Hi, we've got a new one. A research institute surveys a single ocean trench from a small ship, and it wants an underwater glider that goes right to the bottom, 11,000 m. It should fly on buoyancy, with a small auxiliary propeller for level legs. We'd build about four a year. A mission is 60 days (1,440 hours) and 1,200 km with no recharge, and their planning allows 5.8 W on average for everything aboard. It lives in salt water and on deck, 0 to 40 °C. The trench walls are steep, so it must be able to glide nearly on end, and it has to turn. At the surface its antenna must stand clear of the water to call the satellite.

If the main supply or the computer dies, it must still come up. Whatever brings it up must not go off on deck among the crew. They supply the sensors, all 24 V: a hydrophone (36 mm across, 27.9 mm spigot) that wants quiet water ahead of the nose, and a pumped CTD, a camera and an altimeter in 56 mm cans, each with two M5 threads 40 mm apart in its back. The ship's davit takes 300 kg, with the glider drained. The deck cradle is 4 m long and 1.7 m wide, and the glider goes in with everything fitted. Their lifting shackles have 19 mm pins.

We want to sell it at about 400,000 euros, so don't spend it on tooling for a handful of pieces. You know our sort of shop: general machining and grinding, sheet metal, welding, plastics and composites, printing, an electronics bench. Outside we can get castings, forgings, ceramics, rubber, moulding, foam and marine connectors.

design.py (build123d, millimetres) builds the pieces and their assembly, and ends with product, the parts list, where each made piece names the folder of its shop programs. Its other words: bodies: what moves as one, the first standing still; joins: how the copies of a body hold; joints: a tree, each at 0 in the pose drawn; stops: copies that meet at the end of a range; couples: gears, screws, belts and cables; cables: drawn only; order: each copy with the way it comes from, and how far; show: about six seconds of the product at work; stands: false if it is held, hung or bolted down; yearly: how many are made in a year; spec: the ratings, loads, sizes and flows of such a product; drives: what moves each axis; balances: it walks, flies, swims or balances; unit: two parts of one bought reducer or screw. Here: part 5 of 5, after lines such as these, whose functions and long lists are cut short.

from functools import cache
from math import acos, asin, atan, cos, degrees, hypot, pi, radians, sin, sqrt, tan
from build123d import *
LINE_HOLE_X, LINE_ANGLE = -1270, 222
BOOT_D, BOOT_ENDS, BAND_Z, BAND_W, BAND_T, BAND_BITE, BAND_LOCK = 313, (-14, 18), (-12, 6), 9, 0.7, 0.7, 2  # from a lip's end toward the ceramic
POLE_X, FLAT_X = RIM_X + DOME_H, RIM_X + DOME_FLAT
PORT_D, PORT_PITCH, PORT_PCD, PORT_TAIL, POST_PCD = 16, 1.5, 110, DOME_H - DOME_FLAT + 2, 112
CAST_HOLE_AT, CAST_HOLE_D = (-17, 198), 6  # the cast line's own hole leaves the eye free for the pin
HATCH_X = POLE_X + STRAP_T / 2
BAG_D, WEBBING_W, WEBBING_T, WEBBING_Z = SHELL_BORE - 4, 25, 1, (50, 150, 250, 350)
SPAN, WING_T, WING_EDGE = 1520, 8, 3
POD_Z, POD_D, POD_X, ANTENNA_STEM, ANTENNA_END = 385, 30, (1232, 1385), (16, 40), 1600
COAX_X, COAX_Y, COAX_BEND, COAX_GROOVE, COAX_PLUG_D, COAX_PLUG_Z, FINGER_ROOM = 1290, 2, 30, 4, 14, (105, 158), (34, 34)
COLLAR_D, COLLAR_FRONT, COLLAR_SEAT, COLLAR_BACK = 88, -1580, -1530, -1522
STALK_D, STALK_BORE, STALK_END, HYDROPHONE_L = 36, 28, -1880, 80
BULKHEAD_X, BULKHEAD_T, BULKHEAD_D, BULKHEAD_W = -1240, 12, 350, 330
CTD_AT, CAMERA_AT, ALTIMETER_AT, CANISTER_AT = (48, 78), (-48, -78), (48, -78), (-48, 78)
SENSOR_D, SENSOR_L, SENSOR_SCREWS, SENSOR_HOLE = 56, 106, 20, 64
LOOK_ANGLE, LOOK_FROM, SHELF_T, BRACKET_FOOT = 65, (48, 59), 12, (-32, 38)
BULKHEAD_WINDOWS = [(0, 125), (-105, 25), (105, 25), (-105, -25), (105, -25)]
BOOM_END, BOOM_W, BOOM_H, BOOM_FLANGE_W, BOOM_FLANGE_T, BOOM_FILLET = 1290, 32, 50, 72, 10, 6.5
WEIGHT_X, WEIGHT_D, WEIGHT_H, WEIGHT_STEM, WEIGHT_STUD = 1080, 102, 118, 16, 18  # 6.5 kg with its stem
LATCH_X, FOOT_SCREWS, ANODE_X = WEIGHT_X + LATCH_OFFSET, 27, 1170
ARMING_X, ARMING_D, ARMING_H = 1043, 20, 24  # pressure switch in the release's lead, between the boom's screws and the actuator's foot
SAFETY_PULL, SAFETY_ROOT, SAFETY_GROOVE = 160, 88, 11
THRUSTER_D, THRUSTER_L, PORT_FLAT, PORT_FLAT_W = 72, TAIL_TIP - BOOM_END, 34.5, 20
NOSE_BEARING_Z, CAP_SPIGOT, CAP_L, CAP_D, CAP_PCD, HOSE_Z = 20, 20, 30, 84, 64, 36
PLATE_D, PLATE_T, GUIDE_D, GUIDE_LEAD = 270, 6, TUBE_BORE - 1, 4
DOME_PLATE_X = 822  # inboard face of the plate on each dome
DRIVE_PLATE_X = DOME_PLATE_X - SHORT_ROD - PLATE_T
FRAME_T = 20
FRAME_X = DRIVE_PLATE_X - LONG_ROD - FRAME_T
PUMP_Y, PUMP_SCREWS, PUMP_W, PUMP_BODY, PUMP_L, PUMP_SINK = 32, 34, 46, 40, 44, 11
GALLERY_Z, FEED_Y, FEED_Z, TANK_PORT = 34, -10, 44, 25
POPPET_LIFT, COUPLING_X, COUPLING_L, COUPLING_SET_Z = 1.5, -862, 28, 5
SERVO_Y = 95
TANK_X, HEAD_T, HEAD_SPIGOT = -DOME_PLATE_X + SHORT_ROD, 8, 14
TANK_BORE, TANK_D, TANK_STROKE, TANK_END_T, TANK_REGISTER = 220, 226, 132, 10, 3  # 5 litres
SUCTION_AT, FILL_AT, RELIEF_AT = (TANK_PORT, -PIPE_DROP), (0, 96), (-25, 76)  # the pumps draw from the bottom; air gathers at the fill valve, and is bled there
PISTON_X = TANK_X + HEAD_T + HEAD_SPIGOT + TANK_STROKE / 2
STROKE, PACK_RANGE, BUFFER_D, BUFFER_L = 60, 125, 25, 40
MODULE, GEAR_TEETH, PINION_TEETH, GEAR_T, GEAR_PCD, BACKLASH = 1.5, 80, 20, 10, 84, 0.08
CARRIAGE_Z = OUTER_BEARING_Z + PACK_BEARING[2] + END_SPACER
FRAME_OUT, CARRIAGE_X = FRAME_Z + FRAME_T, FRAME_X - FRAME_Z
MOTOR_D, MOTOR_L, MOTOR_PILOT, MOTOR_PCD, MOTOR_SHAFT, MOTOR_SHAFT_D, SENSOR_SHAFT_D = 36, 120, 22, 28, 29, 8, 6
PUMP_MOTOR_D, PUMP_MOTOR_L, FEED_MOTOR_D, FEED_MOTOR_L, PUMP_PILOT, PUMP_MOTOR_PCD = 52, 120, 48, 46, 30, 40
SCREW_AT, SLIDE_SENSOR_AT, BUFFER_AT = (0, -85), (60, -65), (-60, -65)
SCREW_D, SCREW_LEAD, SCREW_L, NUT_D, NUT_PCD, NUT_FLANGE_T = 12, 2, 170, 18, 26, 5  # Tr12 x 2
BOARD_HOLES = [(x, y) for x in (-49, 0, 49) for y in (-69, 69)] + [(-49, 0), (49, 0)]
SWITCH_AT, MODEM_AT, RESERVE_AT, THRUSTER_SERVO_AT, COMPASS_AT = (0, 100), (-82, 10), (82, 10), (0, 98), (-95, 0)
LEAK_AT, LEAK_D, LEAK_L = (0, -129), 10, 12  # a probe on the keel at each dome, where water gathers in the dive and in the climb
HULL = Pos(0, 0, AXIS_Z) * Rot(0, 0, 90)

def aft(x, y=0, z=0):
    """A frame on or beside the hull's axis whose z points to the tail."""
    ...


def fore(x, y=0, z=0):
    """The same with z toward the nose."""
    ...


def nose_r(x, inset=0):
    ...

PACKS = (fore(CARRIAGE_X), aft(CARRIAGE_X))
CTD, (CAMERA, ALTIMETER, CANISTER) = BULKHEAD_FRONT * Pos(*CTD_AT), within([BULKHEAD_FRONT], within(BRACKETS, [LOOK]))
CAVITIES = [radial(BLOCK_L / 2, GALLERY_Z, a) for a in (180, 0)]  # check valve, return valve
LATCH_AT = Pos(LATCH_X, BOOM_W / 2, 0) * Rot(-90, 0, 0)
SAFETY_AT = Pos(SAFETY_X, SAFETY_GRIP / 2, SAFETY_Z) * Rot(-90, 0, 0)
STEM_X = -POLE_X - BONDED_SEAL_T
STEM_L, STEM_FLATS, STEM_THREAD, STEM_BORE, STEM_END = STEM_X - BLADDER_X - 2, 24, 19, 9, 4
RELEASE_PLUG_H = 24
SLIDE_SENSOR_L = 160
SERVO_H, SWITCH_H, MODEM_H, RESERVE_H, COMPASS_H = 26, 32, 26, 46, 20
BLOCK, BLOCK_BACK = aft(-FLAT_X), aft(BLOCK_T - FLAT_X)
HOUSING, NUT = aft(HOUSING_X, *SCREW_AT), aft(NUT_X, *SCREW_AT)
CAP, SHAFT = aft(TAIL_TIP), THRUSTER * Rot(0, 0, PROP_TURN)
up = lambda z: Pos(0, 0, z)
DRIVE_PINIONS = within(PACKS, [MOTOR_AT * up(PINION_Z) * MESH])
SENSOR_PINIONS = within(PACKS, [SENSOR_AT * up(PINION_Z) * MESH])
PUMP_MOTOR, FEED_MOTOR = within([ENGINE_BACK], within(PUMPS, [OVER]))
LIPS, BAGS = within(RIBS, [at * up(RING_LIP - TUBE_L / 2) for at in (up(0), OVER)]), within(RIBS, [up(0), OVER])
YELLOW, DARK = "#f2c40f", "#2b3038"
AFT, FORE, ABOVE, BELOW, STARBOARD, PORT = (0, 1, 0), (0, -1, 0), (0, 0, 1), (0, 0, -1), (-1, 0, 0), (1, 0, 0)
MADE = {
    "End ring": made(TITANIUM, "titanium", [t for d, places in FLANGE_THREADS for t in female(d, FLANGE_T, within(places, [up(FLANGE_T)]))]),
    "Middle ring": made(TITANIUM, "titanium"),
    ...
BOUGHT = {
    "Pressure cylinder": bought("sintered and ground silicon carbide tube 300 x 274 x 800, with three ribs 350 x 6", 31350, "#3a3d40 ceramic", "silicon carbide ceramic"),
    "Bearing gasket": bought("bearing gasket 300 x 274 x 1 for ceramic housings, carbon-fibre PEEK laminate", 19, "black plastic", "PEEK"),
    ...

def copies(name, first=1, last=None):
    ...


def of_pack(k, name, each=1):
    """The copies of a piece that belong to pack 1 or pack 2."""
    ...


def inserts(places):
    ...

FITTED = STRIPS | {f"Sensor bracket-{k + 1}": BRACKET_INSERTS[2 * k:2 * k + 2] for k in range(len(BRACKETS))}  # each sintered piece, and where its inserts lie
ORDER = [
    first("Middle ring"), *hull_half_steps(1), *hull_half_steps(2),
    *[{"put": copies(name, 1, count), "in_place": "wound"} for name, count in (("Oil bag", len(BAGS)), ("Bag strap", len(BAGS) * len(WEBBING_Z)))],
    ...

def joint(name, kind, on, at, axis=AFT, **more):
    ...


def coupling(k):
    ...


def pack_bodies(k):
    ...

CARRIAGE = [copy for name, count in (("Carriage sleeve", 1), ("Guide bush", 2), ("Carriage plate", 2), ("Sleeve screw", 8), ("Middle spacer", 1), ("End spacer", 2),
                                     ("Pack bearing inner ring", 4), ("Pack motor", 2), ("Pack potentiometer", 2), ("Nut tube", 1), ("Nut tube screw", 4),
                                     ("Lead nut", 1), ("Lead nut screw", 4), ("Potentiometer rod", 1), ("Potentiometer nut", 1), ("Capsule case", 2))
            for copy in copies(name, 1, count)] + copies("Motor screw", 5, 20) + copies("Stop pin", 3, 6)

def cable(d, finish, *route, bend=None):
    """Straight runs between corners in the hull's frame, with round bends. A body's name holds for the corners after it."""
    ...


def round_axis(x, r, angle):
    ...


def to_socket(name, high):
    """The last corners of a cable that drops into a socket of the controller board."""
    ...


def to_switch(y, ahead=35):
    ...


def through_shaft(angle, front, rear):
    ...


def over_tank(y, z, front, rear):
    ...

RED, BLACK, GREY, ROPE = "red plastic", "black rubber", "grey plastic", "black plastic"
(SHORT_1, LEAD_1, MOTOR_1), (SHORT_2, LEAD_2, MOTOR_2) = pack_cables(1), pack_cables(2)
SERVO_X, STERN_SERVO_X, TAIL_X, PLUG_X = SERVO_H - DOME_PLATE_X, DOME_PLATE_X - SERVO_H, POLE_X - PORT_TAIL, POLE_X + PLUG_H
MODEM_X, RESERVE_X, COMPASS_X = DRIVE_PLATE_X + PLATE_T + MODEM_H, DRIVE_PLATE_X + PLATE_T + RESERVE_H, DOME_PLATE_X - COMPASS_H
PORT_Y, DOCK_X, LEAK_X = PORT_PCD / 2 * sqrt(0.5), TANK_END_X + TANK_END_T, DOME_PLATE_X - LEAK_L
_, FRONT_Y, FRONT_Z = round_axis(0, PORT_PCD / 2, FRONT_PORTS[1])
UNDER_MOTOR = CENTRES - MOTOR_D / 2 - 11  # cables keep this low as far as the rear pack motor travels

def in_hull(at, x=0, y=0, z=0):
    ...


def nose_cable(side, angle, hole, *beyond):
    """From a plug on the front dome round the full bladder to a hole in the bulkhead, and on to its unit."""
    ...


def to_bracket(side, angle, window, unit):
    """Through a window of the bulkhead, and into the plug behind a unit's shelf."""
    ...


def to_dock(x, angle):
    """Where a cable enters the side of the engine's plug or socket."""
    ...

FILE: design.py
# Supply: 25.2 V from the two fused batteries in parallel, 20 A at most (pumps and thruster run in turn), through the magnet-operated main switch.
# Switched off, it cuts every 25.2 V drive, and its auxiliary contact inhibits the watchdog and the release; a flat battery leaves it on, and the release armed.
#   25.2 V  servo drives 1 (plunger pump, 14 A; its analogue input reads the front leak probe), 2 (gear pump, 2 A; its outputs work the return valve,
#           its analogue input reads the tank sensor), 3 (thruster, 5 A)
#   25.2 V  controller board, 3 A: one bridge and one brake switch each for the pitch motor (limited to 1.1 A) and both pack motors (0.21 A); a switch each for the camera,
#           the altimeter, and the other nose units (CTD, hydrophone, line canister); one line that wakes the servo drives, and with them the tank sensor
#   5 V, 3.3 V  from the board, 1 A: encoders, potentiometers, processor; the modem on a switch of its own
#   14.4 V  reserve battery with watchdog, 1 A: release actuator, through a connector of its own and the pressure switch; the beacon has its own battery
# Neutral at a warm surface, the glider is 1.1 kg heavy at 1,500 m and 1.7 kg light at 11,000 m. With 0.5 kg of drive each way it pumps 3.8 litres a dive,
# by stages as it climbs, which costs as much as 2.6 litres at full depth (67 Wh each). The rated 1,200 km in 60 days are 30 full dives of 40 km and 48 h.
# Mean power: pumping 3.8 W, CTD and hydrophone 0.8, 10 minutes of thruster 0.3, processor, compass and sleeping drives 0.5, trim motors 0.2, 10 minutes of
# camera, 2 h of altimeter and half an hour of modem 0.2: 5.8 W, or 8,350 Wh of the batteries' 9,880. That leaves 10% for the cold and 5% in reserve
# Motors, brakes, encoders and potentiometers of packs and slide end in the board's sockets. CAN reaches the servo drives, the compass and the pressure sensor;
# RS-485 reaches CTD, altimeter, camera, hydrophone and line canister. The compass reads the rear leak probe. Only the domes are pierced.
CABLES = [
    *SHORT_1, *SHORT_2,
    cable(4, RED, *LEAD_1, *through_shaft(0, 22, 24), (FRAME_X + 56, 9, UNDER_MOTOR), (FRAME_X + 118, 9, UNDER_MOTOR), *to_switch(9, 70)),
    cable(4, RED, *LEAD_2, (FRAME_X + 70, -50, 60), *to_switch(-9, 70)),
    cable(3, BLACK, *MOTOR_1, *through_shaft(270, 22, 70), (FRAME_X + 90, 30, 26), *to_socket("pack 1", 26)),
    cable(3, BLACK, *MOTOR_2, *to_socket("pack 2", 16)),
    # Engine bay
    cable(5, RED, (SERVO_X, -SERVO_Y, 16), (SERVO_X + 60, -SERVO_Y, 16), (SERVO_X + 60, -60, 100), *over_tank(-6, 124, 40, 9), to_dock(DOCK_X + 9, 50)),
    cable(5, RED, to_dock(CARRIAGE_X - FRAME_OUT - 18, 305), *through_shaft(120, 18, 40), (FRAME_X + 70, 0, UNDER_MOTOR), (FRAME_X + 138, 0, UNDER_MOTOR), *to_switch(0, 50)),
    cable(4, GREY, (SERVO_X, SERVO_Y, 17), (SERVO_X + 60, SERVO_Y, 17), (SERVO_X + 60, 60, 100), *over_tank(6, 123, 40, 21), to_dock(DOCK_X + 21, 42)),
    cable(4, GREY, to_dock(CARRIAGE_X - FRAME_OUT - 28, 315), *through_shaft(60, 28, 58), (FRAME_X + 82, 3.8, 40), *to_socket("engine", 40)),
    cable(5, RED, (SERVO_X, -SERVO_Y, -16), (SERVO_X + 40, -SERVO_Y, -16), (SERVO_X + 40, -60, -60), (SERVO_X + 40, 60, -60), (SERVO_X + 40, SERVO_Y, -16), (SERVO_X, SERVO_Y, -16)),
    cable(5, BLACK, (SERVO_X, -SERVO_Y, 0), (-682, -SERVO_Y, 0), (-682, -PUMP_Y, 0), (PUMP_MOTOR_L - DOME_PLATE_X, -PUMP_Y, 0), bend=15),
    cable(4, BLACK, (SERVO_X, SERVO_Y, -6), (-720, SERVO_Y, -6), (-720, PUMP_Y, 0), (FEED_MOTOR_L - DOME_PLATE_X, PUMP_Y, 0)),
    cable(3, BLACK, (SERVO_X, SERVO_Y - 3, 9), (SERVO_X + 24, SERVO_Y - 3, 9), (SERVO_X + 24, 66, 72), (-870, 66, 72), (-895, 78, 0), (GALLERY_Z + 13 - FLAT_X, 78, 0)),
    cable(2, BLACK, (SERVO_X, SERVO_Y + 3, 3), (SERVO_X + 74, SERVO_Y + 3, 3), (SERVO_X + 74, 70, 100), *over_tank(8, 131, 24, 14), (-440, 60, 100), (-440, 60, 0), (-476, 60, 0), (-476, 20, 0)),
    cable(4, GREY, (-TAIL_X, -FRONT_Y - 2.5, FRONT_Z), (-925, -FRONT_Y - 2.5, FRONT_Z), (-895, 0, FRONT_Z), (-895, 0, 55), (-860, -14, 88), (-780, -14, 88),
          *over_tank(-5, 131, 50, 15), to_dock(DOCK_X + 15, 53)),
    cable(4, GREY, to_dock(CARRIAGE_X - FRAME_OUT - 28, 285), *through_shaft(180, 28, 24), (FRAME_X + 56, -50, 4), (FRAME_X + 70, -84, 22), *to_socket("nose", 22)),
    cable(4, GREY, *[(x, y, FRONT_Z) for x, y in ((-TAIL_X, 2.5 - FRONT_Y), (-945, 2.5 - FRONT_Y), (-945, FRONT_Y), (-TAIL_X, FRONT_Y))]),
    cable(2, GREY, (-LEAK_X, *LEAK_AT), (SERVO_X + 20, *LEAK_AT), (SERVO_X + 20, -SERVO_Y, -8), (SERVO_X, -SERVO_Y, -8)),
    # Nose
    nose_cable(-1, 175, CTD_AT, in_hull(CTD, z=-SHELF_T - 2)), nose_cable(1, 320, (0, 0), (STALK_END + 30, 0, 0)),
    to_bracket(1, 340, BULKHEAD_WINDOWS[3], CAMERA), to_bracket(-1, 200, BULKHEAD_WINDOWS[4], ALTIMETER), to_bracket(1, 5, BULKHEAD_WINDOWS[1], CANISTER),
    # Electronics bay and stern
    cable(4, RED, *to_switch(18, 20)[::-1], (DRIVE_PLATE_X - 52, 40, 50), *to_socket("supply", 30)),
    cable(4, RED, *to_switch(-18, 20)[::-1], (DRIVE_PLATE_X - 52, -18, 48), (750, -18, 48), (750, -16, THRUSTER_SERVO_AT[1]), (STERN_SERVO_X, -16, THRUSTER_SERVO_AT[1])),
    cable(4, GREY, *to_socket("stern", 34)[::-1], (700, -8, 34), (740, -6, 34), (740, -6, THRUSTER_SERVO_AT[1]), (STERN_SERVO_X, -6, THRUSTER_SERVO_AT[1])),
    cable(4, GREY, (STERN_SERVO_X, 16, THRUSTER_SERVO_AT[1]), (760, 16, THRUSTER_SERVO_AT[1]), (760, 95, 12), (COMPASS_X, 95, 12)),
    cable(3, GREY, (COMPASS_X, 95, -12), (776, 95, -12), (776, -14, -20), (870, -14, -20), (920, 0, 0), (TAIL_X, 0, 0)),
    cable(5, BLACK, (STERN_SERVO_X, 5, THRUSTER_SERVO_AT[1]), (758, 5, THRUSTER_SERVO_AT[1]), (758, 8, 22), (870, 8, 22), (920, PORT_Y, PORT_Y), (TAIL_X, PORT_Y, PORT_Y)),
    cable(4, BLACK, *to_socket("pitch", 8)[::-1], (600, 0, 8), (720, 0, 8), (720, 0, -45), (814, 0, -45), (814, 0, SCREW_AT[1]), (DRIVE_PLATE_X + PLATE_T + MOTOR_L, 0, SCREW_AT[1])),
    cable(3, BLACK, (FRAME_X + FRAME_T + SLIDE_SENSOR_L, *SLIDE_SENSOR_AT), (648, *SLIDE_SENSOR_AT), (640, 110, -45), (578, 110, 16), *to_socket("slide", 16)),
    cable(3, GREY, *to_socket("modem", 16)[::-1], (654, -32, 16), (725, -32, 16), (725, MODEM_AT[0], 0), (MODEM_X, MODEM_AT[0], 0)),
    cable(3, GREY, *to_socket("watchdog", 20)[::-1], (745, 22, 20), (745, RESERVE_AT[0], 20), (RESERVE_X, RESERVE_AT[0], 20)),
    cable(3, BLACK, (RESERVE_X, RESERVE_AT[0], 0), (745, RESERVE_AT[0], 0), (745, 24, 4), (870, 24, 4), (920, PORT_PCD / 2, 0), (TAIL_X, PORT_PCD / 2, 0)),
    cable(2, GREY, (DRIVE_PLATE_X - SWITCH_H, 13.5, 104), (DRIVE_PLATE_X - 42, 13.5, 104), (DRIVE_PLATE_X - 42, 28, 44), (736, 28, 44), (736, RESERVE_AT[0], 28), (RESERVE_X, RESERVE_AT[0], 28)),
    cable(3, BLACK, (MODEM_X, MODEM_AT[0], 24), (740, MODEM_AT[0], 24), (790, -20, 20), (870, -20, 20), (920, -PORT_Y, PORT_Y), (TAIL_X, -PORT_Y, PORT_Y)),
    cable(2, GREY, (LEAK_X, *LEAK_AT), (COMPASS_X - 14, *LEAK_AT), (COMPASS_X - 14, -COMPASS_AT[0], -19), (COMPASS_X, -COMPASS_AT[0], -19)),
    # Tail: the thruster's wires lie in an oil-filled hose; the other hose comes from the compensator
    cable(10, "clear", (PLUG_X, PORT_Y, PORT_Y), (1150, PORT_Y, PORT_Y), (1230, PORT_FLAT + 9, 0), (BOOM_END + HOSE_Z - 20, PORT_FLAT + 9, 0)),
    cable(8, "clear", (WEIGHT_X + 17, -14, 36), (1130, -38, 26), (1200, -PORT_FLAT - 9, 26), (1240, -PORT_FLAT - 9, 0), (BOOM_END + HOSE_Z - 20, -PORT_FLAT - 9, 0)),
    cable(4, BLACK, (POLE_X + RELEASE_PLUG_H - 8, PORT_PCD / 2 + 10, 0), (POLE_X + RELEASE_PLUG_H - 8, 125, 0), (ARMING_X + 2, 125, -6), (ARMING_X + 2, BOOM_W / 2 + ARMING_H, -6)),  # slack to unplug
    cable(4, BLACK, (ARMING_X + 2, BOOM_W / 2 + ARMING_H, 0), (ARMING_X + 2, 90, 0), (LATCH_X - 21, 90, 0)),
    cable(3, BLACK, (PLUG_X, -PORT_Y, PORT_Y), (1100, -PORT_Y, 44), (1325, -PORT_Y, 44), (1325, COAX_Y, 50), (COAX_X, COAX_Y, 50), (COAX_X, COAX_Y, COAX_PLUG_Z[0]), bend=15),
    cable(3, BLACK, (COAX_X, COAX_Y, COAX_PLUG_Z[1]), (COAX_X, COAX_Y, POD_Z), (POD_X[1] + 1 - ANTENNA_STEM[1], COAX_Y, POD_Z), bend=COAX_BEND),
    # A steadying loop hangs under the nose, tied to the collar and to the bulkhead; a rope
    cable(8, ROPE, round_axis(COLLAR_FRONT + 12, COLLAR_D / 2, LINE_ANGLE), round_axis(-1545, 105, LINE_ANGLE), round_axis(-1430, 185, LINE_ANGLE),
          round_axis(LINE_HOLE_X - 12, 228, LINE_ANGLE), round_axis(LINE_HOLE_X + 4, 160, LINE_ANGLE), (-1270, -115, -40), (BULKHEAD_X, -115, -38), bend=40),
    # The cast line's fast end lies outside the skin, from the canister's mouth to its hole in the front strap; a rope
    cable(4, f"{YELLOW} plastic", in_hull(CANISTER, z=SENSOR_L + 12), in_hull(CANISTER, z=SENSOR_L + 40),
          *[round_axis(x, nose_r(x) + 4, a) for x, a in ((-1310, 75), (-1250, 78), (-1190, 82), (-1120, 84), (-1060, 85))], (-HATCH_X, -CAST_HOLE_AT[0], CAST_HOLE_AT[1]))]

product = {
    "name": "Full-ocean-depth underwater glider",
    "yearly": 4,
    "pieces": {name: {"folder": name.lower().replace(" ", "_"), **piece} for name, piece in MADE.items()} | BOUGHT,
    "bodies": {
        "hull": ["Pressure cylinder-1"],
        "pitch slide": CARRIAGE, **pack_bodies(1), **pack_bodies(2),
        "lead screw": ["Lead screw-1", "Pitch motor shaft-1", *coupling(5), *copies("Bearing nut", 1, 2), *copies("Screw bearing inner ring", 1, 2)],
        "buoyancy": ["Tank piston-1", "Piston seal-1"],
        "plunger pump": ["Plunger pump shaft-1", "Pump motor shaft-1", *coupling(1)],
        "gear pump": ["Gear pump shaft-1", "Feed motor shaft-1", *coupling(3)],
        "return valve": ["Poppet-1"],
        "propeller": ["Propeller shaft-1", "Thruster rotor-1", "Front bearing inner ring-1", "Rear bearing inner ring-1", "Drive pin-1", "Propeller-1", "Spinner-1"],
        "latch": ["Latch shaft-1", "Release output-1"],
        "safety pin": ["Safety pin-1"],
        "drop weight": ["Drop weight-1", "Weight stem-1", "Ejector spring-1"]},
    "joins": [
        *[[ring, f"Pressure cylinder-{k}", "glue"] for k in (1, 2) for ring in (f"End ring-{k}", "Middle ring-1")],
        *[[f"Joint boot-{k}", ring, "press"] for k, ring in enumerate(("Middle ring-1", "End ring-1", "Middle ring-1", "End ring-2"), 1)],  # stretched on
        *[[band, f"Joint boot-{k}", "clamp"] for k in range(1, len(LIPS) + 1) for band in of_pack(k, "Boot band", len(BAND_Z))],
        *[[strap, f"Oil bag-{k}", "tie"] for k in range(1, len(BAGS) + 1) for strap in of_pack(k, "Bag strap", len(WEBBING_Z))],
        ["Antenna-1", "Upper fin-1", "glue"], ["Antenna connector-1", "Upper fin-1", "glue"], ["Hydrophone-1", "Probe stalk-1", "glue"],
        ["Hose clip-1", "Bladder-1", "clamp"], ["Bladder-1", "Bladder stem-1", "press"],  # the rubber neck is stretched over the stem
        ["Thruster stator-1", "Thruster housing-1", "glue"], ["Thruster rotor-1", "Propeller shaft-1", "glue"],
        ["Front bearing inner ring-1", "Propeller shaft-1", "press"], ["Rear bearing inner ring-1", "Propeller shaft-1", "press"],  # k5 seats at nominal size
        ["Lip seal-1", "Thruster cap-1", "press"], ["Drive pin-1", "Propeller shaft-1", "press"],
        ["Suction pipe-1", "Pipe fitting-1", "crimp"], ["Suction pipe-1", "Oil filter-1", "crimp"],  # cutting rings under union nuts
        *[[f"Guide bush-{k}", "Carriage sleeve-1", "press"] for k in (1, 2)], *[[f"Latch bush-{k}", "Tail boom-1", "press"] for k in (1, 2)],
        *[[f"Stop pin-{k}", f"Pack cover-{2 * k}", "press"] for k in (1, 2)],
        *[[pin, f"Carriage plate-{k}", "press"] for k in (1, 2) for pin in of_pack(k + 1, "Stop pin", 2)],
        *[[f"Pack bearing outer ring-{k}", f"Pack cover-{k}", "press"] for k in range(1, 5)],
        *[[f"Screw bearing outer ring-{k}", "Screw housing-1", "press"] for k in (1, 2)],
        *[[insert, copy, "press"] for copy, places in FITTED.items() for insert in inserts(places)],
        *[[standoff, "Electronics tray-1", "press"] for standoff in copies("Standoff", 1, len(BOARD_HOLES))]],
    "joints": [
        joint("buoyancy", "slide", "hull", aft(PISTON_X), range=[-TANK_STROKE / 2, TANK_STROKE / 2]),
        joint("plunger pump", "hinge", "hull", PUMP_MOTOR), joint("gear pump", "hinge", "hull", FEED_MOTOR),
        joint("return valve", "slide", "hull", BLOCK * CAVITIES[1], PORT, range=[0, POPPET_LIFT]),
        joint("pitch slide", "slide", "hull", aft(CARRIAGE_X), range=[-STROKE, STROKE]), joint("lead screw", "hinge", "hull", HOUSING),
        *[joint(f"pack {k}", "hinge", "pitch slide", PACKS[k - 1] * up(CARRIAGE_Z / 2), range=[-PACK_RANGE, PACK_RANGE]) for k in (1, 2)],
        *[joint(f"pack {k} pinion", "hinge", "pitch slide", DRIVE_PINIONS[k - 1]) for k in (1, 2)],
        *[joint(f"pack {k} sensor", "hinge", "pitch slide", SENSOR_PINIONS[k - 1]) for k in (1, 2)],
        joint("propeller", "hinge", "hull", CAP),
        joint("latch", "hinge", "hull", HULL * LATCH_AT, STARBOARD, range=[0, 180]),
        joint("safety pin", "slide", "hull", HULL * SAFETY_AT, STARBOARD, range=[0, SAFETY_PULL], loose=True),
        # The latch shaft holds it; once that has turned, spring and weight move it
        joint("drop weight", "slide", "hull", aft(WEIGHT_X), BELOW, range=[0, 220], after={"safety pin": SAFETY_PULL, "latch": 180}, comes_out=True, holds_by="load")],
    "stops": [
        {"joint": "buoyancy", "at": -TANK_STROKE / 2, "between": ["Tank piston-1", "Tank head-1"]},
        {"joint": "buoyancy", "at": TANK_STROKE / 2, "between": ["Tank piston-1", "Tank end plate-1"]},
        *[{"joint": "return valve", "at": at, "between": ["Poppet-1", "Return valve-1"]} for at in (0, POPPET_LIFT)],
        *[{"joint": "pitch slide", "at": at, "between": [f"Carriage plate-{k}", f"Slide buffer-{k}"]} for k, at in ((1, -STROKE), (2, STROKE))],
        *[{"joint": f"pack {k}", "at": side * PACK_RANGE, "between": [f"Stop pin-{k}", f"Stop pin-{pin}"]}
          for k, side, pin in ((1, 1, 3), (1, -1, 4), (2, -1, 5), (2, 1, 6))]],
    "couples": [
        {"follows": "lead screw", "drive": "pitch slide", "ratio": -360 / SCREW_LEAD, "between": ["Lead screw-1", "Lead nut-1"], "unit": True},
        *[{"follows": f"pack {k} {part}", "drive": f"pack {k}", "ratio": -GEAR_TEETH / PINION_TEETH, "between": [f"{wheel}-{k}", f"Pack gear-{k}"]}
          for k in (1, 2) for part, wheel in (("pinion", "Drive pinion"), ("sensor", "Sensor pinion"))]],
    "drives": [
        # The piston has no motor: the hull's air pushes it as the pumps draw oil, and the sea as the return valve opens near the surface
        {"joint": "buoyancy", "by": ["Tank barrel-1", "Tank piston-1"], "rated": 1100, "peak": 1600, "speed": 0.044},
        {"joint": "plunger pump", "by": ["Pump motor-1", "Pump motor shaft-1"], "rated": 2.5, "peak": 4, "speed": 6000},
        {"joint": "gear pump", "by": ["Feed motor-1", "Feed motor shaft-1"], "rated": 0.08, "peak": 0.2, "speed": 6000},
        {"joint": "return valve", "by": ["Return valve-1", "Poppet-1"], "rated": 30, "peak": 60, "speed": 50},
        {"joint": "pitch slide", "by": ["Pitch motor-1", "Pitch motor shaft-1"], "rated": 750, "peak": 1100, "speed": 3, "brake": True},
        *[{"joint": f"pack {k}", "by": [f"Pack motor-{k}", f"Pack motor shaft-{k}"], "rated": 11, "peak": 16, "speed": 6, "brake": True} for k in (1, 2)],
        {"joint": "propeller", "by": ["Thruster stator-1", "Thruster rotor-1"], "rated": 0.8, "peak": 2, "speed": 4200},
        {"joint": "latch", "by": ["Release actuator-1", "Release output-1"], "rated": 5, "peak": 8, "speed": 30}],
    "cables": CABLES,
    "order": ORDER,
    "show": [
        {"move": {"safety pin": SAFETY_PULL}, "seconds": 0.4},  # launch
        {"move": {"return valve": POPPET_LIFT, "buoyancy": 57, "pitch slide": -55}, "seconds": 1.1},  # dive
        {"move": {"return valve": 0, "pack 1": 60, "pack 2": 60, "propeller": 720}, "seconds": 1},  # spiral
        # Under water the opposed packs leave 0.2 of its 1.8 kg m of righting moment, and it climbs on end
        {"move": {"pack 1": 120, "pack 2": -120, "buoyancy": -42, "pitch slide": 58, "plunger pump": 1440, "gear pump": 1440, "propeller": 1440}, "seconds": 1.4},
        # Near the surface the packs keep within 90 degrees, so that it floats upright: here 45 degrees nose down, and 0.8 litres lift the antenna 0.3 m out of the water
        {"move": {"pack 1": 75, "pack 2": -75, "return valve": POPPET_LIFT, "buoyancy": -22, "pitch slide": -58, "propeller": 2160}, "seconds": 1.2},
        {"move": {"return valve": 0, "latch": 180, "propeller": 2520}, "seconds": 0.5},
        {"move": {"drop weight": 200, "propeller": 2880}, "seconds": 0.5}],
    "stands": False,
    "balances": True,
    "spec": {"grams": 236000, "size": [SPAN, None, None], "depth_m": 11000, "volts": 25.2, "watts": 5.8, "run_hours": 1440, "ip": 68,
             "use": "outdoor, wet, salt water", "celsius": [0, 40],
             "flows": [{"of": "oil", "bar": 1100, "in": (fore(STEM_X) * up(STEM_L - 10)).position, "out": aft(TANK_X + 4, *SUCTION_AT).position,
                        "open": {"return valve": POPPET_LIFT}, "shut": {"return valve": 0}, "bore": 1}]},
}
